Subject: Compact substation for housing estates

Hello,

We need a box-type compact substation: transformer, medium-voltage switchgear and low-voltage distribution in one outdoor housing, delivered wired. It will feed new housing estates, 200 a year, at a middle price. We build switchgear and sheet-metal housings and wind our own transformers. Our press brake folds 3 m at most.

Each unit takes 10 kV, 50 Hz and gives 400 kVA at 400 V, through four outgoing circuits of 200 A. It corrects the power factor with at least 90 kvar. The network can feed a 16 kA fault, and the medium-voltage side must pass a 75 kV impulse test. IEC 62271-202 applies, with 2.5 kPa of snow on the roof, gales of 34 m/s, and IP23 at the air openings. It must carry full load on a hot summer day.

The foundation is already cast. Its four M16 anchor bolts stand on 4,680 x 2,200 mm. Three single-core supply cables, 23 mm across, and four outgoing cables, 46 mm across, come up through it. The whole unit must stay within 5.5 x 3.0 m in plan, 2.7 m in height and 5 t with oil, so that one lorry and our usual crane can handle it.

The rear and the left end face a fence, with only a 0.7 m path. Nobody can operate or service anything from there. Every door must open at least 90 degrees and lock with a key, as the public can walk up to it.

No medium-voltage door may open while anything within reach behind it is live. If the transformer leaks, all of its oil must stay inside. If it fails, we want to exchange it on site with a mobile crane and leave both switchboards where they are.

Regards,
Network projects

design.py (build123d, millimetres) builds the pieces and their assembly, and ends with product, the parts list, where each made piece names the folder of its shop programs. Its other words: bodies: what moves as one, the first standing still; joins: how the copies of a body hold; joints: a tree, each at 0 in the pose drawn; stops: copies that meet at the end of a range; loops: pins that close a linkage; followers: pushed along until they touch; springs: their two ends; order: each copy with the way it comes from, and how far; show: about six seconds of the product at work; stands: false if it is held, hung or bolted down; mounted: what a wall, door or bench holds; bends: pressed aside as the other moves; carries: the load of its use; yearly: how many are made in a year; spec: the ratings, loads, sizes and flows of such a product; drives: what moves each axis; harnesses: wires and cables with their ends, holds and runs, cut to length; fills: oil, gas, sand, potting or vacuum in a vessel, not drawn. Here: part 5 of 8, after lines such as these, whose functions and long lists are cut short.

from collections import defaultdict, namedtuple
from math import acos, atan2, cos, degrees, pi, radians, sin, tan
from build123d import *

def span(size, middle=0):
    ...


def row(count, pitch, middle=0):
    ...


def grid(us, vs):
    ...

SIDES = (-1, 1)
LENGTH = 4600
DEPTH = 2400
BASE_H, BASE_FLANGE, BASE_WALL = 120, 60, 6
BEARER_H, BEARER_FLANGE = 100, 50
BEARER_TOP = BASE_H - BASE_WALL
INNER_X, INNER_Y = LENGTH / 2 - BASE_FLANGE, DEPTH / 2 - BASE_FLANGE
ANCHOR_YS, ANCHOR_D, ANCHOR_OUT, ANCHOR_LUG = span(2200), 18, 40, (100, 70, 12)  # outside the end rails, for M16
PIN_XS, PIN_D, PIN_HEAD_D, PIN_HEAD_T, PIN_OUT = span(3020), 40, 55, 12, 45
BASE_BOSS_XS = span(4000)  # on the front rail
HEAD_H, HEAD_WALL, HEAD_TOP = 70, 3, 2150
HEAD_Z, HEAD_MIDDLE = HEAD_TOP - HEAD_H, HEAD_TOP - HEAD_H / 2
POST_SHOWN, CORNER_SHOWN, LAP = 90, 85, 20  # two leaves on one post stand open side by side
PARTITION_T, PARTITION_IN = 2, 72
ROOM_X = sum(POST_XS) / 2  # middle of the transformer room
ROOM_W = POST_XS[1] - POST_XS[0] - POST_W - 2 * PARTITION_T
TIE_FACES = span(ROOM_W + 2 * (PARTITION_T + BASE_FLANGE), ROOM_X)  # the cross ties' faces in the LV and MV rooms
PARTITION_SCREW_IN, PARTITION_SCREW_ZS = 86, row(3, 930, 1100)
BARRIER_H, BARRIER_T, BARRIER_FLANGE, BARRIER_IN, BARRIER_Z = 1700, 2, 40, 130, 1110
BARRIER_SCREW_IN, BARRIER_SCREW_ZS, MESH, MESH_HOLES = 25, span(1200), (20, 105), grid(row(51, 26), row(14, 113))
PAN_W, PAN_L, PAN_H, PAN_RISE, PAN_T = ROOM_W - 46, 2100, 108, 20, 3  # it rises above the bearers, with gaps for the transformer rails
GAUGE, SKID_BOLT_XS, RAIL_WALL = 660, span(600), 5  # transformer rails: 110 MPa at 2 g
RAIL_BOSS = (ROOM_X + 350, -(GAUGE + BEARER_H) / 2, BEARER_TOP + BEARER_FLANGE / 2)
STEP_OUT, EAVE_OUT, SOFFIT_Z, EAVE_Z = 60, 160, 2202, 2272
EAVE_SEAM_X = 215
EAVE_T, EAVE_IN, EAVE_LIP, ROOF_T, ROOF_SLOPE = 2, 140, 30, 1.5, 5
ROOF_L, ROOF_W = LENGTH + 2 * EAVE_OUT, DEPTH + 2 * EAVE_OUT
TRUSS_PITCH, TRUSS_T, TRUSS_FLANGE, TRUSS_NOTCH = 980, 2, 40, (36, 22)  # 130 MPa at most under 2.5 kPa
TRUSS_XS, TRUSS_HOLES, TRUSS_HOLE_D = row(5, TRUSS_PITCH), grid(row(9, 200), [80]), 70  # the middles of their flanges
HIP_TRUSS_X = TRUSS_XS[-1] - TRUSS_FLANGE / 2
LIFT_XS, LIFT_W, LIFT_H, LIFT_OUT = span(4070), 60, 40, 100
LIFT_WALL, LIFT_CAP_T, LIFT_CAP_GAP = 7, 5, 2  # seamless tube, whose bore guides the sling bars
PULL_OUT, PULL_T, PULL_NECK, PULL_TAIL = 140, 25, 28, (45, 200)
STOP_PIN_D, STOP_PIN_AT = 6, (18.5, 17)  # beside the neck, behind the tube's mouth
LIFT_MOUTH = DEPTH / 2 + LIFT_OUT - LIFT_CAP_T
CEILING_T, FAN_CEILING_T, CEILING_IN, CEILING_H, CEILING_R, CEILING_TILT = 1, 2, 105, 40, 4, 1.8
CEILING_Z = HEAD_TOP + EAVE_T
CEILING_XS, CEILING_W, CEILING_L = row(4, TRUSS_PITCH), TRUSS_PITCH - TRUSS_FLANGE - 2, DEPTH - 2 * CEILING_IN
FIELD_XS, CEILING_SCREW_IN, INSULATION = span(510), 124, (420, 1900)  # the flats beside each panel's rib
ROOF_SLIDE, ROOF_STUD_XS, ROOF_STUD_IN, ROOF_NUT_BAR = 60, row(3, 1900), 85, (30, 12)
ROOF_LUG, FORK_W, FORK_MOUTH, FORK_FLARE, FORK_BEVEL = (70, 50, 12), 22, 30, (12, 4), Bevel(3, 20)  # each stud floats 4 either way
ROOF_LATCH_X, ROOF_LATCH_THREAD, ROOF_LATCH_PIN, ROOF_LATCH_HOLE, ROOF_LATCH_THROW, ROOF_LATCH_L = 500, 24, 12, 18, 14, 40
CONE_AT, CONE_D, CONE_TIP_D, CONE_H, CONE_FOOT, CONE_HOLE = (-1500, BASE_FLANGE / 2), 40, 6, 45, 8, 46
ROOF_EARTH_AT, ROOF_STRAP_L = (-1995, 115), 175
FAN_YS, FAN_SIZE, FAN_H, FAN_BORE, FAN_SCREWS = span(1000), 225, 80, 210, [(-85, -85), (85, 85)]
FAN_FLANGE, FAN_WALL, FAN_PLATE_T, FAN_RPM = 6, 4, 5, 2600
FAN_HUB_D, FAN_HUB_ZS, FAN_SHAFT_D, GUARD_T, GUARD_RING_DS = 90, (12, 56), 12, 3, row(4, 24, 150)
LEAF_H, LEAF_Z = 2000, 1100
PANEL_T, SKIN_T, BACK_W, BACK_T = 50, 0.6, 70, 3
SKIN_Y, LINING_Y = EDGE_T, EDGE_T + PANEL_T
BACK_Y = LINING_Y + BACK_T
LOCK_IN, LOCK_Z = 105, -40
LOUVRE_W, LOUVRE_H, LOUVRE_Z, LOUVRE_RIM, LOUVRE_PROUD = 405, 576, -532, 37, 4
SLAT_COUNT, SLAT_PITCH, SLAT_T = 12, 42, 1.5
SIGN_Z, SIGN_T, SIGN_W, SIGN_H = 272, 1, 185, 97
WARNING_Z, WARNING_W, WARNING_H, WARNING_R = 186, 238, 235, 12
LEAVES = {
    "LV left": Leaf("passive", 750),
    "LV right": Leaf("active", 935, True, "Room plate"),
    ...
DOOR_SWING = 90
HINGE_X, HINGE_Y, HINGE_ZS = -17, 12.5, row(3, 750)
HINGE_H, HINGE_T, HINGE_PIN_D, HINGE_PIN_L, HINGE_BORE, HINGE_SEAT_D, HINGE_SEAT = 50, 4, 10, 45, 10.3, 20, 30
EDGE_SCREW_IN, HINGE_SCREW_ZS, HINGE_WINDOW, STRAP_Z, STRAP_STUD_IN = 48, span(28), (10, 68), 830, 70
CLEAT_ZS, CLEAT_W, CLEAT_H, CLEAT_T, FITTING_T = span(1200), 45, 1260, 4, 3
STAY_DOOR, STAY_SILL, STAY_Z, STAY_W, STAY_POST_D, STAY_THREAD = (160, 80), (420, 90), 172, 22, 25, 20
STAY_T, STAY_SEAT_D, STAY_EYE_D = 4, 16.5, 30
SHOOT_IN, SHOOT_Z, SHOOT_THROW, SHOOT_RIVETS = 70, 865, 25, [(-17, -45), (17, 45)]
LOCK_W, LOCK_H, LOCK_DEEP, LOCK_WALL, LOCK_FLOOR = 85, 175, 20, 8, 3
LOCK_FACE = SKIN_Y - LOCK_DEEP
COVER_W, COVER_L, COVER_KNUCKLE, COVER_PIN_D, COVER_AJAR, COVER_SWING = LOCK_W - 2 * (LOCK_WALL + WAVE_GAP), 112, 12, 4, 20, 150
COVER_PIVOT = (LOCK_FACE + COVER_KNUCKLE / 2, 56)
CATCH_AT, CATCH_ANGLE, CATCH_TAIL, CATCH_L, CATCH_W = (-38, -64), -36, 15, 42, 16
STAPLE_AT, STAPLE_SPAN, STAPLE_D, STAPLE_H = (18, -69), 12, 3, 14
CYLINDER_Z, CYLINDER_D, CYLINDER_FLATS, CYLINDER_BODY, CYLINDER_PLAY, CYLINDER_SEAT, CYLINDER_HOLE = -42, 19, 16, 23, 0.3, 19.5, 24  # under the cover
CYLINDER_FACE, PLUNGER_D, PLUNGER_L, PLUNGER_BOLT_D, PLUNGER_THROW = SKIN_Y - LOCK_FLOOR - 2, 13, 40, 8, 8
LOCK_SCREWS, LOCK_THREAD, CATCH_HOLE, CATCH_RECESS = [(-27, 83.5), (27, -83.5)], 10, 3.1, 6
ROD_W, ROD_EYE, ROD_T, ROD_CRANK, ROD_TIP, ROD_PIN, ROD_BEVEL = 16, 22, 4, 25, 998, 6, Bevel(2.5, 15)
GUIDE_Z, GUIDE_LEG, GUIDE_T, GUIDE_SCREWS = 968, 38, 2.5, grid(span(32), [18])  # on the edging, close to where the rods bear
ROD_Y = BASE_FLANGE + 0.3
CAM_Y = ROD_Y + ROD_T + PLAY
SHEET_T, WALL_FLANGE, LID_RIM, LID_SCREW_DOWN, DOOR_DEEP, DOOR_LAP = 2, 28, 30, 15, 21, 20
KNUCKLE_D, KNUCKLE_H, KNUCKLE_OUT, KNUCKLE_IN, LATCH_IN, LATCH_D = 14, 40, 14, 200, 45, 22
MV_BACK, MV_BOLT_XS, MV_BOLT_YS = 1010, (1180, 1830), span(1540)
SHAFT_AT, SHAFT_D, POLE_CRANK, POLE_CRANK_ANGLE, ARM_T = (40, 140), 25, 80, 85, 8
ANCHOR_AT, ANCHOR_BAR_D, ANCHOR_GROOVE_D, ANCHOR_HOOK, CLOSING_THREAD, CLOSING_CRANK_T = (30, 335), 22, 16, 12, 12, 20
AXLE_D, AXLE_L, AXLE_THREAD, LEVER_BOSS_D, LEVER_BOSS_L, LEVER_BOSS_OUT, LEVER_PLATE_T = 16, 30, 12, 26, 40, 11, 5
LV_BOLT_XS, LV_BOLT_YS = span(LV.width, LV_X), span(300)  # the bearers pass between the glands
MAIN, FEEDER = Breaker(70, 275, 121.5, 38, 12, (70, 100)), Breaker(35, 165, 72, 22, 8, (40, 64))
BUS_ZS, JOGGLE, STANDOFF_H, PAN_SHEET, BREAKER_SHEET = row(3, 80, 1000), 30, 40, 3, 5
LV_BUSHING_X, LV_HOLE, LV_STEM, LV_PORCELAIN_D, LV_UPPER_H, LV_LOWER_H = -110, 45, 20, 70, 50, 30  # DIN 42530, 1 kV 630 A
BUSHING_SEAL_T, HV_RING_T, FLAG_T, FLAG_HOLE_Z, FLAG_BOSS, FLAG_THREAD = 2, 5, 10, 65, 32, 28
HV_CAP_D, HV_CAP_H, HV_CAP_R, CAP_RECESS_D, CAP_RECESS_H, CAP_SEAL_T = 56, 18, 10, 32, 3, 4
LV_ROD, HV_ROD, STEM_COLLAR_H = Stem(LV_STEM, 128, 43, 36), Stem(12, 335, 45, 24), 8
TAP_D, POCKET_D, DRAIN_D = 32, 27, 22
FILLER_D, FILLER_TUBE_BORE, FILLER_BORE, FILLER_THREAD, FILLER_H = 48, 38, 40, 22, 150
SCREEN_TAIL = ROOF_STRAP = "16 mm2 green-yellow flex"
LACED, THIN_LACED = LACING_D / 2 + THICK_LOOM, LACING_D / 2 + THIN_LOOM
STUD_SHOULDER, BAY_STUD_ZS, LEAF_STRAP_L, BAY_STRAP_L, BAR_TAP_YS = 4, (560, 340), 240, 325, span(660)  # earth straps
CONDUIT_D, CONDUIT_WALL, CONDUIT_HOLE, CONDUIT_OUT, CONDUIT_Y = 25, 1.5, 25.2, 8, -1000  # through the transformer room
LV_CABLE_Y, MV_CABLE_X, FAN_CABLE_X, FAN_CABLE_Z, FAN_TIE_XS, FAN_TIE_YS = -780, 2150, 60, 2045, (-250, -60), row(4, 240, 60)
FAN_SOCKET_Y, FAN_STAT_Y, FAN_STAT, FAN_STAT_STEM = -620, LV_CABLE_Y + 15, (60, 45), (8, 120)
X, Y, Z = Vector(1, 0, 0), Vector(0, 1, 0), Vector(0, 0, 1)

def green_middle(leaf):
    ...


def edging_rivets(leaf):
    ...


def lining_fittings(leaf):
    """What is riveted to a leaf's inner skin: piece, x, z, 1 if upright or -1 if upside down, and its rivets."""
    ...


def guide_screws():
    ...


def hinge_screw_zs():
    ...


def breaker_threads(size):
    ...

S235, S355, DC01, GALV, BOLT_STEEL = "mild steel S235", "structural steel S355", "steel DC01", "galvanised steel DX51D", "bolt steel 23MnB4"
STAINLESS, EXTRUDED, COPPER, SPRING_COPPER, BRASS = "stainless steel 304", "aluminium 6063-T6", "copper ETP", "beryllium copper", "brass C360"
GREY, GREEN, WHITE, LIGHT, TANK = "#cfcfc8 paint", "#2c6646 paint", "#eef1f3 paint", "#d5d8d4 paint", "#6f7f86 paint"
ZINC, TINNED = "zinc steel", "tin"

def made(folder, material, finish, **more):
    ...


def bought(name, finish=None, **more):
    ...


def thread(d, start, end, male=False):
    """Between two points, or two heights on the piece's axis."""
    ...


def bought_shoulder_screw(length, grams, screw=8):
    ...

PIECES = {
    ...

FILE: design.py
    "MV front": made("mv_front", DC01, LIGHT),
    "MV lid": made("mv_lid", DC01, LIGHT),
    "Arc baffle": made("arc_baffle", DC01, LIGHT),
    "LV lid": made("lv_lid", DC01, LIGHT),
    "MV bay door": made("mv_bay_door", DC01, LIGHT),
    "Capacitor bay door": made("capacitor_bay_door", DC01, LIGHT),
    "Breaker bay door": made("breaker_bay_door", DC01, LIGHT),
    "Inspection window": made("inspection_window", "PC", "clear"),
    "Bay hinge foot": bought("weld-on hinge 14 x 80", LIGHT, material=S235, grams=65),
    "Bay hinge cap": bought("weld-on hinge 14 x 80", LIGHT, material=S235, grams=40),
    "Latch housing": bought("quarter-turn latch 22 with wing knob, detent and fixing clip", "chrome", grams=45),
    "Latch knob": bought("quarter-turn latch 22 with wing knob, detent and fixing clip", "black plastic", grams=40, threads=[thread(5, -26, -14)]),
    "Latch tongue": made("latch_tongue", S235, ZINC),
    "Grommet": bought("EPDM grommet for a 40 hole, bore 23", "black rubber", material="rubber EPDM", grams=12),
    "Large grommet": bought("EPDM grommet for a 63 hole, bore 46", "black rubber", material="rubber EPDM", grams=22),
    "Small grommet": bought("EPDM grommet for a 20 hole, bore 11", "black rubber", material="rubber EPDM", grams=4),
    "Fan socket": bought("M12 power panel socket 3-pole 230 V 12 A, with clip", "chrome", grams=35),
    "Fan thermostat": bought("stem thermostat 230 V 10 A, closes at 35 C, with clip", "#8a8f94 plastic", grams=180),
    "Edge strip": bought("EPDM edge protector strip for 2 mm sheet, 0.75 m", "black rubber", material="rubber EPDM", grams=32),
    "Feed tie plate": made("feed_tie_plate", S235, LIGHT),
    "Bay lacing bar": made("bay_lacing_bar", S235, LIGHT),
    "Hinge lacing bar": made("hinge_lacing_bar", S235, LIGHT),
    "Door lacing strip": made("door_lacing_strip", S235, LIGHT),
    "Heater": bought("anti-condensation heater 230 V 100 W with thermal cut-out", "aluminium", grams=450),
    "Earth bar": made("earth_bar", COPPER, TINNED),
    "Mounting rail": made("mounting_rail", S235, LIGHT),
    "Short left cheek": made("short_left_cheek", S355, ZINC),
    "Short right cheek": made("short_right_cheek", S355, ZINC),
    "Long left cheek": made("long_left_cheek", S355, ZINC),
    "Long right cheek": made("long_right_cheek", S355, ZINC),
    "Insulator beam": made("insulator_beam", S235, ZINC),
    "Stop bar": made("stop_bar", S355, ZINC),
    "Buffer": made("buffer", "rubber PU", "#c98a2b plastic"),
    "Post insulator": made("post_insulator", "cast epoxy", "#a8321e plastic"),
    "Insulator insert": made("insulator_insert", BRASS, "brass"),
    "Main shaft": made("main_shaft", S355, ZINC),
    "Earthing shaft": made("earthing_shaft", S355, "steel"),
    "Pole crank": made("pole_crank", S235, ZINC),
    "End crank": made("end_crank", S235, ZINC),
    "Crank tube": made("crank_tube", S355, ZINC),
    "Tube bush": bought("ISO 3547 wrapped bush 25x28x20, PTFE-lined", "bronze", material="phosphor bronze", grams=19),
    "Dog plate": made("dog_plate", S355, ZINC),
    "Trip plate": made("trip_plate", S355, ZINC),
    "Trip pawl": made("trip_pawl", "steel C45", "blackened steel"),
    "Pawl spring": made("pawl_spring", "spring steel", "blackened steel"),
    "Pawl screw": bought_shoulder_screw(16, grams=24),
    "Trip bar": made("trip_bar", S235, ZINC),
    "Trip lever": made("trip_lever", S235, ZINC),
    "Trip comb": made("trip_comb", "G10 laminate", "#c9cf9a plastic"),
    "Opening spring": made("opening_spring", "spring steel", "blackened steel"),
    "Closing spring": made("closing_spring", "spring steel", "blackened steel"),
    "Closing crank": made("closing_crank", S235, ZINC),
    "Closing spring screw": bought_shoulder_screw(35, grams=95, screw=CLOSING_THREAD),
    "Anchor bar": made("anchor_bar", S355, ZINC),
    "Shaft collar": made("shaft_collar", S355, "steel"),
    "Crank pin": bought("ISO 8734 hardened dowel pin 6x40", "steel", material="bearing steel 100Cr6", grams=9),
    "Shaft bush": made("shaft_bush", "bronze CuSn12", "bronze"),
    "Link screw": bought_shoulder_screw(6, grams=17),
    "Rod screw": bought_shoulder_screw(10, grams=19),
    "Spring screw": bought_shoulder_screw(25, grams=29),
    "Spring post": made("spring_post", S355, ZINC),
    "Toggle spring": made("toggle_spring", "spring steel", "blackened steel"),
    "Pressure spring": made("pressure_spring", "spring steel", "blackened steel"),
    "Light pressure spring": made("light_pressure_spring", "spring steel", "blackened steel"),
    "Contact pin": made("contact_pin", STAINLESS, "stainless steel", set=True),
    "Blade spacer": made("blade_spacer", BRASS, "brass"),
    "Fixed contact": made("fixed_contact", COPPER, "silver"),
    "Cable hinge contact": made("cable_hinge_contact", COPPER, "silver"),
    "Fuse hinge contact": made("fuse_hinge_contact", COPPER, "silver"),
    "Fuse terminal": made("fuse_terminal", COPPER, "silver"),
    "Switch blade": made("switch_blade", COPPER, "silver"),
    "Whip blade": made("whip_blade", COPPER, "silver"),
    "Arcing whip": made("arcing_whip", SPRING_COPPER, "copper", flexible=True),
    "Arcing contact": made("arcing_contact", "phosphor bronze", "silver", flexible=True),
    "Earthing blade": made("earthing_blade", COPPER, TINNED),
    "Tapped earthing blade": made("tapped_earthing_blade", COPPER, TINNED),
    "Insulating link": made("insulating_link", "PBT-GF30 V0", "#e6e2c4 plastic"),
    "Switch rod": made("switch_rod", S235, ZINC),
    "Short earthing rod": made("short_earthing_rod", S235, ZINC),
    "Long earthing rod": made("long_earthing_rod", S235, ZINC),
    "Arc chute plate": made("arc_chute_plate", "acetal (POM)", "white plastic"),
    "Arc chute shell": made("arc_chute_shell", "acetal (POM)", "white plastic"),
    "Fuse clip": made("fuse_clip", SPRING_COPPER, "silver", flexible=True),
    "Clip rivet": bought("RIVET 10x6.8", "copper"),
    "MV fuse": bought("HV fuse link 292, 12 kV 40 A 50 kA, with spring striker 80 N", "#6b3420 plastic", material="porcelain", grams=1600),
    "Fuse striker": bought("HV fuse link 292, 12 kV 40 A 50 kA, with spring striker 80 N", "#c0281e plastic", grams=15),
    "Surge arrester": bought("metal-oxide surge arrester 17 kV 5 kA", "#8a8f94 plastic", grams=1300, threads=[thread(10, 0, -16, male=True)]),
    "Cable termination": bought("indoor cable termination 12 kV 35 mm2, silicone, with shear-screw lug M12", "#b5432c plastic", grams=260),
    "MV cable rail": made("mv_cable_rail", S235, LIGHT),
    "MV dropper L1": made("mv_dropper_l1", COPPER, TINNED),
    "MV dropper L2": made("mv_dropper_l2", COPPER, TINNED),
    "MV dropper L3": made("mv_dropper_l3", COPPER, TINNED),
    "MV busbar": made("mv_busbar", COPPER, TINNED),
    "Busbar barrier": made("busbar_barrier", "GPO-3 laminate", "#a8321e plastic"),
    "Lever plate": made("lever_plate", S235, LIGHT),
    "Lever boss": made("lever_boss", S235, LIGHT),
    "Lever axle": bought_shoulder_screw(AXLE_L, grams=88, screw=AXLE_THREAD),
    "Switch disc": made("switch_disc", S235, ZINC),
    "Earthing disc": made("earthing_disc", S235, ZINC),
    "Hand lever": made("hand_lever", S355, ZINC),
    "Lever grip": bought("PVC grip for flat bar 25 x 8", "#c0281e plastic", material="TPE", grams=18),
    "Padlock plate": made("padlock_plate", S235, LIGHT),
    "Door interlock tab": made("door_interlock_tab", S235, LIGHT),
    "Interlock bolt": made("interlock_bolt", S235, ZINC),
    "Interlock screw": bought("short shoulder screw 10 x 10, M8 x 8, 12.9, with locking patch", "steel", material="alloy steel 42CrMo4", grams=18, threads=[thread(8, 0, -ARM_T, male=True)]),
    "Interlock guide": made("interlock_guide", S235, LIGHT),
    "Door quadrant": made("door_quadrant", S235, LIGHT),
    "Main breaker": bought("moulded-case breaker 3-pole 400 V 630 A 50 kA", "#3b3e42 plastic", grams=9400, threads=breaker_threads(MAIN)),
    "Main breaker toggle": bought("moulded-case breaker 3-pole 400 V 630 A 50 kA", "black plastic", grams=60),
    "Feeder breaker": bought("moulded-case breaker 3-pole 400 V 250 A 35 kA", "#3b3e42 plastic", grams=2100, threads=breaker_threads(FEEDER)),
    "Feeder breaker toggle": bought("moulded-case breaker 3-pole 400 V 250 A 35 kA", "black plastic", grams=20),
    "Main breaker rail": made("main_breaker_rail", S235, LIGHT),
    "Feeder rail": made("feeder_rail", S235, LIGHT),
    "Busbar rail": made("busbar_rail", S235, LIGHT),
    "Device rail": made("device_rail", S235, LIGHT),
    "Capacitor shelf": made("capacitor_shelf", S235, LIGHT),
    "LV cable rail": made("lv_cable_rail", S235, LIGHT),
    "Standoff insulator": bought("polyester standoff insulator 40, M8, 1 kV", "#a8321e plastic", material="BMC", grams=90, threads=[thread(8, 0, -10, male=True), thread(8, STANDOFF_H, STANDOFF_H - 14)]),
    "Distribution bar L1": made("distribution_bar_l1", COPPER, TINNED),
    "Distribution bar L2": made("distribution_bar_l2", COPPER, TINNED),
    "Distribution bar L3": made("distribution_bar_l3", COPPER, TINNED),
    "Neutral bar": made("neutral_bar", COPPER, TINNED),
    "Main bar L1": made("main_bar_l1", COPPER, TINNED),
    "Main bar L2": made("main_bar_l2", COPPER, TINNED),
    "Main bar L3": made("main_bar_l3", COPPER, TINNED),
    "Feeder bar L1": made("feeder_bar_l1", COPPER, TINNED),
    "Feeder bar L2": made("feeder_bar_l2", COPPER, TINNED),
    "Feeder bar L3": made("feeder_bar_l3", COPPER, TINNED),
    "Incoming bar L1": made("incoming_bar_l1", COPPER, TINNED),
    "Incoming bar L2": made("incoming_bar_l2", COPPER, TINNED),
    "Incoming bar L3": made("incoming_bar_l3", COPPER, TINNED),
    "Incoming bar N": made("incoming_bar_n", COPPER, TINNED),
    "Link bar L1": made("link_bar_l1", COPPER, TINNED),
    "Link bar L2": made("link_bar_l2", COPPER, TINNED),
    "Link bar L3": made("link_bar_l3", COPPER, TINNED),
    "Link bar N": made("link_bar_n", COPPER, TINNED),
    "Link plate": made("link_plate", "GPO-3 laminate", "#a8321e plastic"),
    "Current transformer": bought("current transformer 600/5 A class 0.5 with bar clamp", "black plastic", grams=420),
    "Ammeter": bought("panel ammeter 96, 600/5 A, with clip", "black plastic", grams=220),
    "Voltmeter": bought("panel voltmeter 96, 500 V, with clip", "black plastic", grams=220),
    "Power factor controller": bought("power factor controller 144, 4 steps, 230 V 5 W, with clip", "black plastic", grams=600),
    "Pilot lamp": bought("LED pilot lamp 22 mm, 230 V 1 W, with clip", "#c0281e plastic", grams=20),
    "DIN rail": made("din_rail", GALV, ZINC),
    "Capacitor contactor": bought("capacitor contactor 3-pole 400 V 25 kvar, coil 230 V, rail clip", "#3b3e42 plastic", grams=640),
    "Capacitor fuse switch": bought("fuse holder 3-pole with fuses 22x58 gG 63 A, rail clip", "white plastic", grams=620),
    "Distribution block": bought("distribution block 3-pole 400 V 250 A, rail clip", "#8a8f94 plastic", grams=900),
    "Auxiliary breaker": bought("miniature breakers 6 x 1-pole 230 V C6 15 kA with three-phase comb, rail clip", "white plastic", grams=700),
    "Thermostat": bought("thermostat 230 V 10 A for heaters, 5 C, with loop-through terminal, rail clip", "#8a8f94 plastic", grams=90),
    "Terminal strip": bought("terminal strip 16 x 4 mm2 with jumpers, rail clip", "#8a8f94 plastic", grams=170),
    "Capacitor": bought("power capacitor 3-phase 400 V 25 kvar with discharge resistors", "aluminium", grams=2300, threads=[thread(12, 0, -16, male=True)]),
    "Room lamp": bought("LED luminaire 230 V 8 W IP54", "white plastic", grams=250),
    "Door switch": bought("door switch 230 V 6 A, closes when the door opens", "#3b3e42 plastic", grams=80),
    "Tank skid": made("tank_skid", S235, TANK),
    "Tank trough": made("tank_trough", S235, TANK),
    "Side fin wall": made("side_fin_wall", DC01, TANK),
    "End fin wall": made("end_fin_wall", DC01, TANK),
    "Tank rim": made("tank_rim", S235, TANK),
    "Tank gasket": made("tank_gasket", "rubber NBR", "black rubber"),
    "Gasket stop": made("gasket_stop", S235, TANK),
    "Tank cover": made("tank_cover", S355, TANK),
    "Tank lug": made("tank_lug", S355, TANK),
    "Filler pipe": made("filler_pipe", S235, TANK),
    "Relief valve": bought("pressure relief valve 15 kPa with oil level gauge and O-ring, M40", "#c0281e paint", grams=550, threads=[thread(FILLER_BORE, 0, -18, male=True)]),
    "Thermometer": bought("dial thermometer 0 to 120 C in a weld-in steel pocket", "stainless steel", material=S235, grams=380),
    "Drain valve": bought("oil drain and sampling valve DIN 42551 A22, weld-on steel body", TANK, material=S235, grams=320),
    "Core limb": made("core_limb", "grain-oriented electrical steel", "steel"),
    "Core yoke": made("core_yoke", "grain-oriented electrical steel", "steel"),
    "Core foot": made("core_foot", "laminated pressboard", "#b98f55 plastic"),
    "Yoke packing": made("yoke_packing", "pressboard", "#b98f55 plastic"),
    "Yoke clamp": made("yoke_clamp", S235, "steel"),
    "Tie rod": bought("ROD M12x760"),
    "Sealing cap nut": bought("cap nut M12 with sealing ring", "stainless steel", material=STAINLESS, grams=28, threads=[thread(12, 0, 16)]),
    "Coil former": made("coil_former", "insulation winding", "#b98f55 plastic"),
    "LV winding": made("lv_winding", "copper winding", "copper"),
    "Coil barrier": made("coil_barrier", "insulation winding", "#b98f55 plastic"),
    "HV winding": made("hv_winding", "copper winding", "copper"),
    "Coil end ring": made("coil_end_ring", "laminated pressboard", "#b98f55 plastic"),
    "Lead cleat": made("lead_cleat", "densified wood", "beech"),
    "Winding lead L3": made("winding_lead_l3", COPPER, "copper"),
    "Winding lead L2": made("winding_lead_l2", COPPER, "copper"),
    "Winding lead L1": made("winding_lead_l1", COPPER, "copper"),
    "Star bar": made("star_bar", COPPER, "copper"),
    "LV porcelain": made("lv_porcelain", "porcelain", "#5a2c1a plastic"),
    "LV inner porcelain": made("lv_inner_porcelain", "porcelain", "#5a2c1a plastic"),
    "LV bushing seal": made("lv_bushing_seal", "rubber NBR", "black rubber"),
    "LV stem": made("lv_stem", COPPER, "copper", threads=[thread(LV_ROD.d, LV_ROD.length - LV_ROD.thread, LV_ROD.length, male=True)]),
    "HV stem": made("hv_stem", "brass C260", "brass", threads=[thread(HV_ROD.d, HV_ROD.length - HV_ROD.thread, HV_ROD.length, male=True)]),
    "LV flag": made("lv_flag", "brass CW617N", "brass", threads=[thread(LV_STEM, 0, FLAG_THREAD)]),
    "Transformer riser": bought("insulated laminated copper connector 6 x 50 x 1, 1.1 m, 1 kV 700 A, with tinned and punched ends", "black plastic", material=COPPER, grams=3250),
    "HV porcelain": made("hv_porcelain", "porcelain", "#5a2c1a plastic"),
    "HV bushing seal": made("hv_bushing_seal", "rubber NBR", "black rubber"),
    "HV clamp ring": made("hv_clamp_ring", STAINLESS, "stainless steel"),
    "Weld stud M10x40": bought("ISO 13918 weld stud M10x40", "steel", material=S235, grams=22, threads=[thread(10, 3, 40, male=True)]),
    "HV cap": made("hv_cap", BRASS, "brass", threads=[thread(HV_ROD.d, CAP_RECESS_H, HV_CAP_H)]),
    "HV cap seal": made("hv_cap_seal", "rubber NBR", "black rubber"),
    "Tap switch": bought("off-circuit tap switch 3-phase 10 kV 63 A, 5 steps, with detent and gland seal", "#b98f55 plastic", grams=2200, threads=[thread(TAP_D, 0, 22, male=True)]),
    "Tap switch knob": bought("off-circuit tap switch 3-phase 10 kV 63 A, 5 steps, with detent and gland seal", "#c0281e plastic", grams=120),
    "Tap switch nut": bought("lock nut M32 x 1.5", "brass", material=BRASS, grams=50, threads=[thread(TAP_D, 0, 8)]),
    "Cable bracket": made("cable_bracket", S235, ZINC),
}


# ---------------------------------------------------------------- places, joins, joints and order

PLACES, BODIES = defaultdict(list), defaultdict(list, frame=[])
JOINS, JOINTS, LOOPS, STOPS, SPRINGS, FOLLOWERS, BENDS, DRIVES, HARNESSES = ([] for _ in range(9))
FANS = ("front fan", "rear fan")
HERE = Location()


def facing(way, *point):
    """The place of a piece whose own Z points that way."""
    turns = {(0, 0, 1): (0, 0, 0), (0, 0, -1): (180, 0, 0), (1, 0, 0): (0, 90, 0), (-1, 0, 0): (0, -90, 0), (0, 1, 0): (-90, 0, 0), (0, -1, 0): (90, 0, 0)}
    return Pos(*point) * Rot(*turns[tuple(round(c) for c in way)])


def upright(point, y, angle=0):
    """The place of a flat piece that stands at (x, z), turned from +x toward +z, with its thickness running from y toward -y."""
    return facing(-Y, point[0], y, point[1]) * Rot(0, 0, angle)


def copies(piece, shape):
    return [place * shape for place in PLACES[piece]]


class Bench:
    """A sub-assembly with coordinates of its own. What is put on it is noted in the order of work."""

    def __init__(self, frame=HERE, body="frame", steps=None):
        self.frame, self.body, self.steps = frame, body, [] if steps is None else steps

    def at(self, place=HERE, body=None):
        """The same sub-assembly, from another origin or for another body."""
        return Bench(self.frame * place, body or self.body, self.steps)

    def aside(self, place=HERE, body=None):
        """A sub-assembly that is built apart, and taken in later."""
        return Bench(self.frame * place, body or self.body)

    def point(self, *point):
        return [round(c, 3) for c in (self.frame * Pos(*point)).position]

    def way(self, way):
        return [round(c, 6) for c in (self.frame * Pos(way)).position - self.frame.position]

    def find(self, piece, point):
        """The name of the copy that stands nearest."""
        away = [(place.position - Vector(self.point(*point))).length for place in PLACES[piece]]
        return f"{piece}-{away.index(min(away)) + 1}"

    def step(self, names, way):
        """way: where it comes from and how far; several moves, from its place outward; or how it is formed in place."""
        if isinstance(way, str):
            self.steps.append({"put": names, "in_place": way})
        elif isinstance(way, list):
            self.steps.append({"put": names, "path": [self.way(move) for move in way]})
        else:
            self.steps.append({"put": names, "from": self.way(way.normalized()), "travel": round(way.length)})

    def place(self, piece, place, **joins):
        PLACES[piece].append(self.frame * place)
        name = f"{piece}-{len(PLACES[piece])}"
        BODIES[self.body].append(name)
        JOINS.extend([name, other, how] for how, others in joins.items() for other in ([others] if isinstance(others, str) else others))
        return name

    def put_all(self, piece, places, way=Z * 200, **joins):
        names = [self.place(piece, place, **joins) for place in places]
        self.step(names, way)
        return names

    def put(self, piece, place=HERE, way=Z * 200, **joins):
        return self.put_all(piece, [place], way, **joins)[0]

    def fasten(self, piece, way, points, travel=35, *onward, **joins):
        """Screws, nuts and rivets, whose last move is along their own axes."""
        return self.put_all(piece, [facing(way, *p) for p in points], [way * travel, *onward] if onward else way * travel, **joins)

    def bolt(self, d, length, way, points, grip, *onward):
        """Bolts with their heads at the points, and a nut behind the grip of each."""
        bolts = self.fasten(f"Bolt M{d}x{length}", way, points, length + 5)
        self.fasten(f"Nut M{d}", -way, [Vector(p) - way * grip for p in points], length - grip + 3, *onward)
        return bolts

    def lap(self, way, points, grip, *onward, bolt="Bar bolt M12x35"):
        """A joint that carries current: bolt and nut each bear on a conical washer, a ball stud on its collar."""
        self.fasten(bolt, way, points)
        self.fasten("Bar nut M12", -way, [Vector(p) - way * grip for p in points], 33 - grip, *onward)

    def take(self, name, group, way):
        self.steps.append({"group": name, "steps": group.steps})
        self.step([f"@{name}"], way)

    def joint(self, name, kind, point, axis, travel=None, **more):
        """A body that moves on this one. Gives the bench for its pieces."""
        JOINTS.append({"name": name, "type": kind, "on": self.body, "moves": name, "at": self.point(*point), "axis": self.way(axis),
                       **({"range": travel} if travel else {}), **more})
        return self.at(body=name)

    def loop(self, other, point, axis, **more):
        LOOPS.append({"between": [self.body, other], "at": self.point(*point), "axis": self.way(axis), **more})


def stop(joint, at, *between):
    STOPS.append({"joint": joint, "at": at, "between": between})


# Each wall as seen from outside: x to the right, y inward. Its bays follow from left to right.
WALLS = {
    "front": (Pos(0, -DEPTH / 2, 0), LENGTH, [("LV left", "LV right"), ("TR left", "TR right"), ("MV wall",)]),
    "right": (Pos(LENGTH / 2, 0, 0) * Rot(0, 0, 90), DEPTH, [("MV left", "MV right")]),
    "rear": (Pos(0, DEPTH / 2, 0) * Rot(0, 0, 180), LENGTH, [("MV wall",), ("TR wall",), ("LV wall",)]),
    "left": (Pos(-LENGTH / 2, 0, 0) * Rot(0, 0, 270), DEPTH, [("End wall",)]),
}
OVER = Rot(0, 180, 0)  # upside down in a wall


def bays(wall):
    """The leaves of each bay of a wall, with the bay's left and right edge."""
    _, length, fields = WALLS[wall]
    left = CORNER_SHOWN - length / 2
    for names in fields:
        right = left + sum(LEAVES[name].width for name in names)
        yield names, left, right
        left = right + POST_SHOWN


def weld_ring(shop, side_piece, end_piece, z, way, under=None):
    """Four mitred lengths, each welded to its neighbours and to what it lies on."""
    ring = []
    for k, (frame, length, _) in enumerate(WALLS.values()):
        neighbours = ring[-1:] + (ring[:1] if k == 3 else []) + (under[k] if under else [])
        ring.append(shop.at(frame).put(side_piece if length == LENGTH else end_piece, Pos(0, 0, z), way, weld=neighbours))
    return ring


def fit_base(shop):
    front, rear = (shop.at(WALLS[wall][0]) for wall in ("front", "rear"))
    first = front.put("Base side rail")
    pan_bearers = shop.put_all("Pan bearer", [Pos(ROOM_X + s * (PAN_W + BEARER_FLANGE) / 2, 0, BEARER_TOP) * Rot(0, 0, 90 - 90 * s) for s in SIDES], Y * 100, weld=first)
    bearers = shop.put_all("Floor bearer", [Pos(x, 0, BEARER_TOP) for x in (*LV_BOLT_XS, *MV_BOLT_XS)], Y * 100, weld=first)
    sides = [first, rear.put("Base side rail", way=-Y * 100, weld=pan_bearers + bearers)]
    ends = [shop.at(WALLS[wall][0]).put("Base end rail", way=-Y * 100, weld=sides) for wall in ("right", "left")]
    for wall, end in zip(("right", "left"), ends):
        shop.at(WALLS[wall][0]).put_all("Anchor lug", [Pos(x, 0, 0) for x in ANCHOR_YS], -Y * 50, weld=end)
    for (wall, side), x in grid(list(zip((front, rear), sides)), PIN_XS):
        gusset = wall.put("Pin gusset", facing(-Y, x, BASE_FLANGE, BASE_H / 2), Y * 50, weld=side)
        wall.fasten("Lifting pin", -Y, [(x, 0, BASE_H / 2)], 100, weld=[side, gusset])
    front.fasten("Earth boss", -Y, [(x, 0, BASE_H / 2) for x in BASE_BOSS_XS], weld=sides[0])
    pan = shop.put("Oil pan", Pos(ROOM_X, 0, BEARER_TOP - PAN_H), weld=pan_bearers)
    rails = []
    for name, y in zip(("front", "rear"), span(GAUGE)):
        bench = shop.aside(Pos(ROOM_X, y, BEARER_TOP))
        rails.append(bench.put("Transformer rail", Pos(0, -BEARER_H / 2, 0)))
        bench.fasten("Rail sleeve", Z, [(x, 0, BEARER_FLANGE) for x in SKID_BOLT_XS], 60, weld=rails[-1])
        shop.take(f"{name} transformer rail", bench, Z * 200)
        JOINS.extend([rails[-1], under, "weld"] for under in (*pan_bearers, pan))
    shop.fasten("Earth boss", -Y, [RAIL_BOSS], weld=rails[0])
    floors = {"LV": shop.put("LV floor", Pos(0, 0, BEARER_TOP), weld=[*sides, ends[1], pan_bearers[0]]),
              "MV": shop.put("MV floor", Pos(0, 0, BEARER_TOP), weld=[*sides, ends[0], pan_bearers[1]])}
    for s, side in zip(SIDES[::-1], sides[::-1]):
        floors["TR"] = shop.put("Floor vent", Pos(ROOM_X, s * INNER_Y, BEARER_TOP) * Rot(0, 0, 90 + 90 * s), weld=[side, *pan_bearers])
    return [sides[0], ends[0], sides[1], ends[1]], floors

def fit_frame(shop):
    rails, floors = fit_base(shop)
    corners = [shop.at(frame).put("Corner post", Pos(-length / 2, 0, LEAF_Z), weld=[rails[k], rails[k - 1]]) for k, (frame, length, _) in enumerate(WALLS.values())]
    under_heads, studs = [], []
    for k, name in enumerate(WALLS):
        wall, fields = shop.at(WALLS[name][0]), list(bays(name))
        posts = [corners[k], *[wall.put("Post", Pos(right + POST_SHOWN / 2, 0, LEAF_Z), weld=rails[k]) for _, _, right in fields[:-1]], corners[(k + 1) % 4]]
        under_heads.append(posts)
        for (names, left, right), left_post, right_post in zip(fields, posts, posts[1:]):
            for edge, hand, post in ((left, 1, left_post), (right, -1, right_post)):
                if len(names) == 1:
                    wall.put("Panel cleat", upright((edge, LEAF_Z), BACK_Y + CLEAT_T, 90 - 90 * hand), X * hand * 30, weld=post)
                    continue
                wall.put_all("Hinge pin", [Pos(edge + hand * HINGE_X, HINGE_Y, LEAF_Z + z - HINGE_H / 2) for z in HINGE_ZS], Y * 50, weld=post)
                studs.append((k, wall, edge + hand * STRAP_STUD_IN))
                wall.put("Stay post", Pos(edge + hand * STAY_SILL[0], STAY_SILL[1], STAY_Z), weld=floors[names[0][:2]])
    heads = weld_ring(shop, "Head side rail", "Head end rail", HEAD_Z, Z * 100, under_heads)
    ties = shop.put_all("Cross tie", [Pos(x, 0, HEAD_Z) * Rot(0, 0, 90) for x in (TIE_FACES[0] + BASE_FLANGE, TIE_FACES[1])], weld=heads[::2])
    shop.put("LV room lacing bar", facing(X, -INNER_X, LV_CABLE_Y, HEAD_MIDDLE - LACED) * Rot(0, 0, 90), weld=[heads[3], ties[0]])
    shop.put("MV room lacing bar", facing(X, TIE_FACES[1], CONDUIT_Y, HEAD_MIDDLE - 2 * THIN_LACED) * Rot(0, 0, 90), weld=[heads[1], ties[1]])
    shop.put("MV lamp lacing bar", facing(Y, MV_CABLE_X, -INNER_Y, HEAD_MIDDLE + THIN_LACED) * Rot(0, 0, 180), weld=heads[::2])
    for k, wall, x in studs:
        wall.fasten("Earth stud", Y, [(x, BASE_FLANGE, HEAD_MIDDLE)], weld=heads[k])
    for y, head in zip(span(DEPTH - 2 * ROOF_STUD_IN), heads[::2]):
        shop.put_all("Roof lug", [Pos(x, y, HEAD_TOP - ROOF_LUG[2]) for x in ROOF_STUD_XS], weld=head)
    shop.put("Roof latch lug", Pos(ROOF_LATCH_X, ROOF_STUD_IN - DEPTH / 2, HEAD_TOP - ROOF_LUG[2]), weld=heads[0])
    for name, head in zip(("front", "rear"), heads[::2]):
        shop.put("Roof cone", Pos((WALLS[name][0] * Pos(*CONE_AT, HEAD_TOP)).position - X * ROOF_SLIDE / 2), weld=head)


def fit_partitions(shop):
    for side, piece in zip(SIDES, ("LV partition", "MV partition")):
        face = ROOM_X + side * ROOM_W / 2
        shop.put(piece, Pos(face + side * PARTITION_T / 2, 0, 0), Z * HEAD_TOP)
        shop.fasten("Screw M5x10", -X * side, [(face, y, z) for y, z in grid(span(DEPTH - 2 * PARTITION_SCREW_IN), PARTITION_SCREW_ZS)])
    shop.fasten("Fan socket", X, [(ROOM_X - ROOM_W / 2, FAN_SOCKET_Y, FAN_CABLE_Z)], clamp="LV partition-1")
    shop.fasten("Fan thermostat", -X, [(ROOM_X - ROOM_W / 2 - PARTITION_T, FAN_STAT_Y, FAN_CABLE_Z)], 150, clamp="LV partition-1")
    shop.put("Conduit", facing(X, TIE_FACES[0] - CONDUIT_OUT, CONDUIT_Y, HEAD_MIDDLE), -X * 1500, glue=["Cross tie-1", "Cross tie-2"])  # fire-stop sealant


def fit_barriers(shop):
    y = BARRIER_IN - DEPTH / 2
    shop.put("Mesh barrier", Pos(ROOM_X, y, BARRIER_Z), Z * HEAD_TOP)
    for side in SIDES:
        shop.fasten("Tapping screw", -X * side, [(ROOM_X + side * ROOM_W / 2, y + BARRIER_SCREW_IN, BARRIER_Z + z) for z in BARRIER_SCREW_ZS])


def weld_roof(roof):
    """It is open from below until it is welded and painted on both sides. Gives the lifting bars."""
    ring = []
    for frame, length, _ in WALLS.values():
        for piece in ("Side eave", "Short side eave") if length == LENGTH else ("End eave",):
            ring.append(roof.at(frame).put(piece, Pos(0, 0, HEAD_TOP), -Y * 600, weld=ring[-1:]))
    JOINS.append([ring[-1], ring[0], "weld"])
    eaves = dict(zip(WALLS, (ring[:2], ring[2:3], ring[3:5], ring[5:])))

    def eaves_at(x):
        return [eaves["front"][x > EAVE_SEAM_X], eaves["rear"][-x > EAVE_SEAM_X]]

    for wall in ("front", "rear"):
        roof.at(WALLS[wall][0]).put("Roof nut plate", Pos(0, ROOF_STUD_IN, CEILING_Z), weld=eaves[wall])
    roof.at(WALLS["front"][0]).fasten("Earth stud", -Z, [(*ROOF_EARTH_AT, HEAD_TOP)], weld=ring[0])
    bars = [roof.put("Roof lifting bar", Pos(x + LIFT_W / 2, 0, SOFFIT_Z - LIFT_H) * Rot(0, 0, 90), Y * ROOF_W, weld=eaves_at(x)) for x in LIFT_XS]
    trusses = [roof.put("Hip truss" if abs(x) > HIP_TRUSS_X else "Roof truss", Pos(x, 0, CEILING_Z) * Rot(0, 0, 180 * (x < 0)) * Pos(-TRUSS_FLANGE / 2, 0, 0), weld=eaves_at(x))
               for x in TRUSS_XS]
    JOINS.extend([[trusses[0], *eaves["left"], "weld"], [trusses[-1], *eaves["right"], "weld"]])
    sheets, slope = [], Pos(0, -EAVE_OUT, EAVE_Z - ROOF_T) * Rot(ROOF_SLOPE, 0, 0)
    for (wall, (frame, length, _)), under in zip(WALLS.items(), (trusses, trusses[-1:], trusses, trusses[:1])):
        sheets.append(roof.at(frame).put("Roof side sheet" if length == LENGTH else "Roof hip sheet", slope, weld=eaves[wall] + under))
    JOINS.extend([sheets[a], sheets[b], "weld"] for a, b in ((0, 1), (1, 2), (2, 3), (3, 0), (0, 2)))
    return bars


def fit_sling_bar(mouth, name, sleeve):
    slide = mouth.joint(name, "slide", (0, 0, LIFT_WALL), -Y, [0, PULL_OUT]).aside()
    bar = slide.put("Sling bar", Pos(0, 0, LIFT_WALL))
    cap = slide.put("Lifting bar cap", facing(-Y, 0, 0, (LIFT_H - LIFT_CAP_GAP) / 2), -Y * 50, weld=bar)
    mouth.take(name, slide, -Y * 450)
    pin = mouth.put("Stop pin", Pos(*STOP_PIN_AT, 0), -Z * 60, press=sleeve)
    stop(name, 0, cap, sleeve)
    stop(name, PULL_OUT, bar, pin)


def fit_ceiling(roof):
    """Each panel goes up tilted between two trusses, and is laid on the eaves."""
    panels = (("LV ceiling", FIELD_XS), ("Ceiling", FIELD_XS[:1]), ("Fan ceiling", ()), ("MV ceiling", FIELD_XS[1:]))
    shift = EAVE_IN - CEILING_IN + 5
    for x, (piece, insulated) in zip(CEILING_XS, panels):
        panel = roof.aside(Pos(x, 0, CEILING_Z))
        sheet = panel.put(piece)
        if insulated:
            panel.put_all("Roof insulation", [Pos(field, 0, CEILING_T) for field in insulated], glue=sheet)
        else:
            panel.put("Fan plate", Pos(ROOM_X - x, 0, FAN_CEILING_T), glue=sheet)
        roof.take(sheet.lower(), panel, [Y * shift, -Z * (CEILING_H + 5), -Y * 2 * shift, -Z * 200])
        roof.steps[-1]["turn"] = {"at": panel.point(0, -CEILING_L / 2, 0), "axis": [1, 0, 0], "angle": CEILING_TILT}
    for wall in ("front", "rear"):
        roof.at(WALLS[wall][0]).fasten("Tapping screw", -Z, [(x + FIELD_XS[1], CEILING_SCREW_IN, HEAD_TOP) for x in CEILING_XS])


def fit_roof_latch(shop):
    latch = shop.at(facing(-Z, ROOF_LATCH_X, ROOF_STUD_IN - DEPTH / 2, HEAD_TOP - ROOF_LUG[2]))
    pair = [latch.place("Roof latch", HERE)]
    pin = latch.joint("roof latch", "slide", (0, 0, 0), Z, [0, ROOF_LATCH_THROW], holds_by=pair, after=opened("TR"))
    pair.append(pin.place("Roof latch pin", HERE))
    latch.step(pair, [Z * 40, -Y * 60, -Z * 300])


def fit_roof(shop):
    roof = shop.aside()
    for x, end, sleeve in zip(LIFT_XS, ("left", "right"), weld_roof(roof)):
        for side, wall in zip(SIDES, ("front", "rear")):
            fit_sling_bar(roof.at(Pos(x, side * LIFT_MOUTH, SOFFIT_Z - LIFT_H) * Rot(0, 0, 90 + 90 * side)), f"{wall} {end} sling bar", sleeve)
    fit_ceiling(roof)
    for name, y in zip(FANS, FAN_YS):
        fan = roof.at(facing(-Z, ROOM_X, y, CEILING_Z) * Rot(0, 0, 90))
        pair = [fan.place("Roof fan", HERE), fan.joint(name, "hinge", (0, 0, FAN_HUB_ZS[1]), Z).place("Fan impeller", HERE)]
        DRIVES.append({"joint": name, "by": pair, "rated": 0.08, "peak": 0.1, "speed": FAN_RPM * 360 / 60, "brake": False})
        fan.step(pair, Z * 200)
        fan.fasten("Screw M5x16", Z, [(*at, FAN_FLANGE) for at in FAN_SCREWS], 100)  # thread-locked
    roof.fasten("Roof stud", -Z, [(x, y, HEAD_TOP) for x, y in grid(ROOF_STUD_XS, span(DEPTH - 2 * ROOF_STUD_IN))])  # thread-locked
    shop.take("roof", roof, [-X * ROOF_SLIDE, Z * 400])
    shop.steps[-1]["aside"] = {"Roof latch pin-1": [0, 0, 1 - ROOF_LATCH_THROW]}  # the eave presses it down until its hole comes over it
    front, stud = shop.at(WALLS["front"][0]), CORNER_SHOWN + STRAP_STUD_IN - LENGTH / 2  # the roof's strap shares the first door's stud
    earth_strap("roof", terminal(front, "Earth stud", "ring M6", (stud, BASE_FLANGE + STUD_SHOULDER, HEAD_MIDDLE), X, Y),
                terminal(front, "Earth stud", "ring M6", (*ROOF_EARTH_AT, HEAD_TOP - STUD_SHOULDER), -X, -Z), ROOF_STRAP_L, "@LV left leaf", ROOF_STRAP)


def fit_louvre(leaf, name, x, skin, lining):
    louvre = leaf.aside(Pos(x, 0, LOUVRE_Z))
    left = louvre.put("Louvre stile", upright((-LOUVRE_W / 2, 0), SKIN_Y, -90))
    slats = louvre.put_all("Louvre slat", [Pos(0, 0, LOUVRE_RIM - LOUVRE_H / 2 + 0.3 + k * SLAT_PITCH) for k in range(SLAT_COUNT)], X * 50, weld=left)
    right = louvre.put("Louvre stile", upright((LOUVRE_W / 2, 0), SKIN_Y, 90), X * 50, weld=slats)
    rails = [louvre.put("Louvre rail", upright((0, s * LOUVRE_H / 2), SKIN_Y, 90 + 90 * s), Z * s * 60, weld=[left, right]) for s in SIDES]
    leaf.take(f"{name} louvre", louvre, -Y * 100)
    JOINS.extend([member, skin, "glue"] for member in (left, right, *rails))  # bedded in polyurethane sealant
    leaf.put("Louvre screen", facing(Y, x, LINING_Y, LOUVRE_Z), Y * 50, glue=lining)


def fit_lock(leaf, room):
    lock = leaf.at(Pos(LOCK_IN, 0, LOCK_Z))
    front, pivot = lock.aside(), (0, *COVER_PIVOT)
    case = front.put("Lock case")
    front.fasten("Padlock staple", -Y, [(STAPLE_AT[0], SKIN_Y - LOCK_FLOOR, STAPLE_AT[1])], stake=case)
    handle = front.joint(f"{room} lock", "hinge", (0, 0, 0), -Y, [0, 90], after={f"{room} cylinder": PLUNGER_THROW})
    handle.put("Lock handle", way=-Y * 100)
    catch = front.joint(f"{room} cover catch", "hinge", (CATCH_AT[0], LOCK_FACE, CATCH_AT[1]), -Y, after={f"{room} lock cover": -COVER_AJAR})
    JOINTS[-1]["holds_by"] = [catch.put("Cover catch", upright(CATCH_AT, LOCK_FACE, CATCH_ANGLE), -Y * 30), case]
    front.fasten("Catch rivet", -Y, [(CATCH_AT[0], LOCK_FACE - FITTING_T, CATCH_AT[1])])
    cover = front.joint(f"{room} lock cover", "hinge", pivot, -X, [-COVER_AJAR, COVER_SWING - COVER_AJAR])
    flap = cover.put("Lock cover", Pos(pivot) * Rot(-COVER_AJAR, 0, 0), -Y * 50)
    washers = front.put_all("Cover washer", [facing(X * side, side * COVER_W / 2, *COVER_PIVOT) for side in SIDES], -Y * 30)
    JOINTS[-1]["holds_by"] = [washers[0], flap]
    for angle in (0, COVER_SWING):
        stop(cover.body, angle - COVER_AJAR, flap, case)
    front.fasten("Cover pin", X, [(-40, *COVER_PIVOT)], 100, press=case)
    lock.take(f"{room} lock", front, -Y * 120)
    pair = [lock.place("Lock cylinder", HERE)]
    plunger = lock.joint(f"{room} cylinder", "slide", (0, 0, CYLINDER_Z), -Y, [0, PLUNGER_THROW], holds_by=pair)
    pair.append(plunger.place("Lock plunger", HERE))
    lock.step(pair, Y * 80)
    lock.put("Lock back plate", way=Y * 50)
    lock.fasten("Screw M4x60", Y, [(x, BACK_Y, z) for x, z in LOCK_SCREWS], 70)
    spindle = lock.at(body=handle.body)
    spindle.put("Spindle clip", facing(Y, 0, BACK_Y + 0.12, 0) * Rot(0, 0, 180), X * 60)


def fitting_place(x, z, up):
    return Pos(x, LINING_Y, z) * (HERE if up > 0 else OVER)


def rivet_fittings(leaf, name, fittings):
    leaf.fasten("Fitting rivet", Y, [(x, LINING_Y + FITTING_T, z) for *_, rivets in fittings for x, z in rivets], stake=f"{name} lining-1")


def fit_shoot_bolts(leaf, room, cases):
    for piece, x, z, up, _ in cases:
        pair = [leaf.place(piece, fitting_place(x, z, up))]
        bolt = leaf.joint(f"{room} {'top' if up > 0 else 'bottom'} bolt", "slide", (x, ROD_Y + 5, z), -Z * up, [0, SHOOT_THROW], holds_by=pair)
        pair.append(bolt.place("Shoot bolt", fitting_place(x, z, up)))
        leaf.step(pair, [Y * 4, Z * 18, Y * (50 if room == "MV" else 58)])


def fit_lock_rods(leaf, room):
    lock = leaf.at(Pos(LOCK_IN, 0, LOCK_Z))
    spindle = lock.at(body=f"{room} lock")
    works = spindle.aside()
    works.put("Lock cam")
    for up, word in zip(SIDES, ("Lower", "Upper")):
        rod = works.joint(f"{room} {word.lower()} rod", "hinge", (0, ROD_Y, up * ROD_CRANK), Y)
        rod.put(f"{word} lock rod", upright((0, up * ROD_CRANK), ROD_Y + ROD_T, 90 - 90 * up), -Y * 30)
        rod.loop(leaf.body, (0, ROD_Y + ROD_T / 2, up * (GUIDE_Z - GUIDE_T / 2) - LOCK_Z), Y, type="slot", along=[0, 0, 1])
    works.fasten("Rod rivet", -Y, [(0, ROD_Y, s * ROD_CRANK) for s in SIDES])
    for up in SIDES:
        works.at(body=leaf.body).put("Rod guide", Pos(0, BACK_Y, up * GUIDE_Z - LOCK_Z) * (OVER if up > 0 else HERE), Z * up * 80)
    lock.take(f"{room} lock rods", works, [Y * 10, Z * 18, Y * 50])
    spindle.fasten("Screw M5x10", Y, [(0, CAM_Y + FITTING_T, 0)])  # thread-locked
    leaf.fasten("Tapping screw", Y, [(x, BACK_Y + GUIDE_T, z) for x, z in guide_screws()])


def build_leaf(leaf, name):
    """The sandwich in its edging, with all that is fixed to it."""
    data, room = LEAVES[name], name[:2]
    passive, middle = data.kind == "passive", green_middle(data)
    lining = leaf.put(f"{name} lining", upright((0, 0), LINING_Y))
    core = leaf.put(f"{name} core", upright((0, 0), LINING_Y - SKIN_T), -Y * 50, glue=lining)
    skin = leaf.put(f"{name} skin", upright((0, 0), SKIN_Y + SKIN_T), -Y * 50, glue=core)
    pairs = {"fixed": ("Left wall stile", "Right wall stile"), "passive": ("Left hinge stile", "Meeting stile"), "active": ("Lock stile", "Right hinge stile")}
    left, right = pairs[data.kind]
    stiles = [leaf.put(left, HERE, -X * 100), leaf.put(right, Pos(data.width + (LAP if passive else 0), 0, 0) * OVER, X * 100)]
    bottom = leaf.put(f"{name} rail", Pos(0, 0, -LEAF_H / 2), -Z * 100)
    top_piece, turned = (f"{name} rail", Pos(data.width, 0, 0) * OVER) if data.kind == "fixed" else (f"{name} top rail", HERE)
    top = leaf.put(top_piece, Pos(0, 0, LEAF_H / 2) * turned, Z * 100)
    leaf.fasten("Edging rivet", -Y, [(x, 0, z) for x, z in edging_rivets(data)], stake=skin)
    leaf.put(f"{name} seal", HERE, Y * 100, glue=[bottom, top, *(stiles[:1] if passive else stiles)])  # self-adhesive
    if data.louvre:
        fit_louvre(leaf, name, middle, skin, lining)
    if data.sign:
        leaf.put(data.sign, upright((middle, SIGN_Z if data.sign == "Room plate" else WARNING_Z), SKIN_Y), -Y * 30, glue=skin)
    if data.kind == "active":
        fit_lock(leaf, room)


def unlocked(room):
    return {f"{room} cylinder": PLUNGER_THROW, f"{room} lock": 90}


def opened(room, both=True):
    """The joints that stand open when a room is entered."""
    first = {**unlocked(room), f"{room} right door": DOOR_SWING, f"{room} top bolt": SHOOT_THROW, f"{room} bottom bolt": SHOOT_THROW}
    return {**first, f"{room} left door": DOOR_SWING} if both else first


def hang_door(wall, name, left):
    data, room = LEAVES[name], name[:2]
    hand, edge = (1, left) if data.kind == "passive" else (-1, left + data.width)
    x = edge + hand * HINGE_X
    door = wall.joint(f"{name} door", "hinge", (x, HINGE_Y, LEAF_Z), -Z * hand, [0, DOOR_SWING],
                      after=opened(room, both=False) if hand > 0 else unlocked(room))
    door.put_all("Hinge arm", [Pos(x, HINGE_Y, LEAF_Z + z) * (HERE if hand > 0 else OVER) for z in HINGE_ZS], [Z * (HINGE_PIN_L + 2), Y * 8, X * hand * 100])
    leaf = door.aside(Pos(left, 0, LEAF_Z))
    build_leaf(leaf, name)
    bracket, *bolts = lining_fittings(data)
    leaf.put(bracket[0], fitting_place(*bracket[1:4]), Y * 50)
    rivet_fittings(leaf, name, [bracket])
    leaf.fasten("Tapping screw", Y, [(edge - left + hand * EDGE_SCREW_IN, BACK_Y, STRAP_Z)])
    wall.take(f"{name} leaf", leaf, -Y * 200)
    door.fasten("Tapping screw", Y, [(edge + hand * EDGE_SCREW_IN, BACK_Y + HINGE_T, LEAF_Z + z) for z in hinge_screw_zs()])
    hung = door.at(Pos(left, 0, LEAF_Z))
    if hand > 0:
        fit_shoot_bolts(hung, room, bolts)
        rivet_fittings(hung, name, bolts)
    else:
        fit_lock_rods(hung, room)
    earth_strap(f"{name} door", terminal(wall, "Earth stud", "ring M6", (edge + hand * STRAP_STUD_IN, BASE_FLANGE + STUD_SHOULDER, HEAD_MIDDLE), -Z, Y),
                terminal(wall, "Tapping screw", "ring M6", (edge + hand * EDGE_SCREW_IN, BACK_Y, LEAF_Z + STRAP_Z), Z, Y), LEAF_STRAP_L, f"@{name} leaf")
    return door


def fit_stay(wall, door, name, edge, hand):
    pivot, screw = ((edge + hand * u, v, STAY_Z) for u, v in (STAY_DOOR, STAY_SILL))
    along = (Vector(screw) - Vector(pivot)).normalized()
    stay, clear = door.joint(f"{name} stay", "hinge", pivot, Z), Y * (180 if name.startswith("TR") else 120)
    link = stay.put("Wind stay", Pos(pivot) * Rot(0, 0, degrees(atan2(along.Y, along.X))), clear)
    stay.loop("frame", screw, Z, type="slot", along=wall.way(along))
    door.fasten("Stay rivet", -Z, [pivot], 20, clear)
    clamp = [*wall.fasten("Wing screw", Z, [(*screw[:2], STAY_Z + STAY_T)], 20, clear), link]
    stop(door.body, DOOR_SWING, *clamp)
    next(joint for joint in JOINTS if joint["name"] == door.body)["holds_by"] = clamp


def fit_lv_walls(shop):
    """They are screwed on while the room is empty; the LV board then stands before them, and is served from its front."""
    fit_walls(shop, early=True)


def fit_walls(shop, early=False):
    for side in ("rear", "left", "front", "right"):
        wall = shop.at(WALLS[side][0])
        for k, (names, left, right) in enumerate(bays(side)):
            if (names[0] in ("LV wall", "End wall")) != early:
                continue
            if len(names) == 2:
                doors = hang_door(wall, names[0], left), hang_door(wall, names[1], left + LEAVES[names[0]].width)
                for door, name, edge, hand in zip(doors, names, (left, right), (1, -1)):
                    fit_stay(wall, door, name, edge, hand)
                continue
            panel = wall.aside(Pos(left, 0, LEAF_Z))
            build_leaf(panel, names[0])
            wall.take(f"{side} panel {k + 1}", panel, -Y * 200)
            wall.fasten("Tapping screw", Y, [(x, BACK_Y + CLEAT_T, LEAF_Z + z) for x, z in grid((left + EDGE_SCREW_IN, right - EDGE_SCREW_IN), CLEAT_ZS)])


PHASES = ("L1", "L2", "L3")
MV_PHASES = PHASES[::-1]  # from the front of the housing to its rear


def weld_shell(board, kind, bay, wall_pieces):
    """Floor, walls, back and front. Gives each bay's bench, its walls and the front."""
    floor = board.put(f"{kind} board floor")
    places = [Pos(0, y, 0) for y in row(3, bay.width)]
    if wall_pieces[0] == wall_pieces[2]:
        places[2] = Pos(bay.depth, bay.width, 0) * Rot(0, 0, 180)
    walls = [board.put(piece, place, weld=floor) for piece, place in zip(wall_pieces, places)]
    board.put(f"{kind} board back", way=-X * 100, weld=[floor, *walls])
    benches = [board.at(Pos(0, y, 0)) for y in span(bay.width)]
    front = board.put(f"{kind} front", way=X * 100, weld=[floor, *walls])
    for bench, wall in zip(benches, walls):
        bench.put_all("Bay hinge foot", hinge_places(bay), X * 50, weld=front)
        bench.fasten("Earth stud", Y, [bay_studs(bay)[0]], weld=wall)
    return [(bench, walls[k:k + 2], front) for k, bench in enumerate(benches)]


def bay_studs(bay):
    """Where a door's earth strap ends, on the wall and on the door."""
    return (Vector(bay.depth - 70, (SHEET_T - bay.width) / 2, BAY_STUD_ZS[0]),
            Vector(bay.depth + DOOR_DEEP - SHEET_T, bay.door_ys[0] + 70, BAY_STUD_ZS[1]))


def hinge_places(bay):
    return [Pos(bay.depth + KNUCKLE_OUT, bay.door_ys[0] - KNUCKLE_D / 2 - 1, z) for z in (bay.door_zs[0] + KNUCKLE_IN, bay.door_zs[1] - KNUCKLE_IN)]
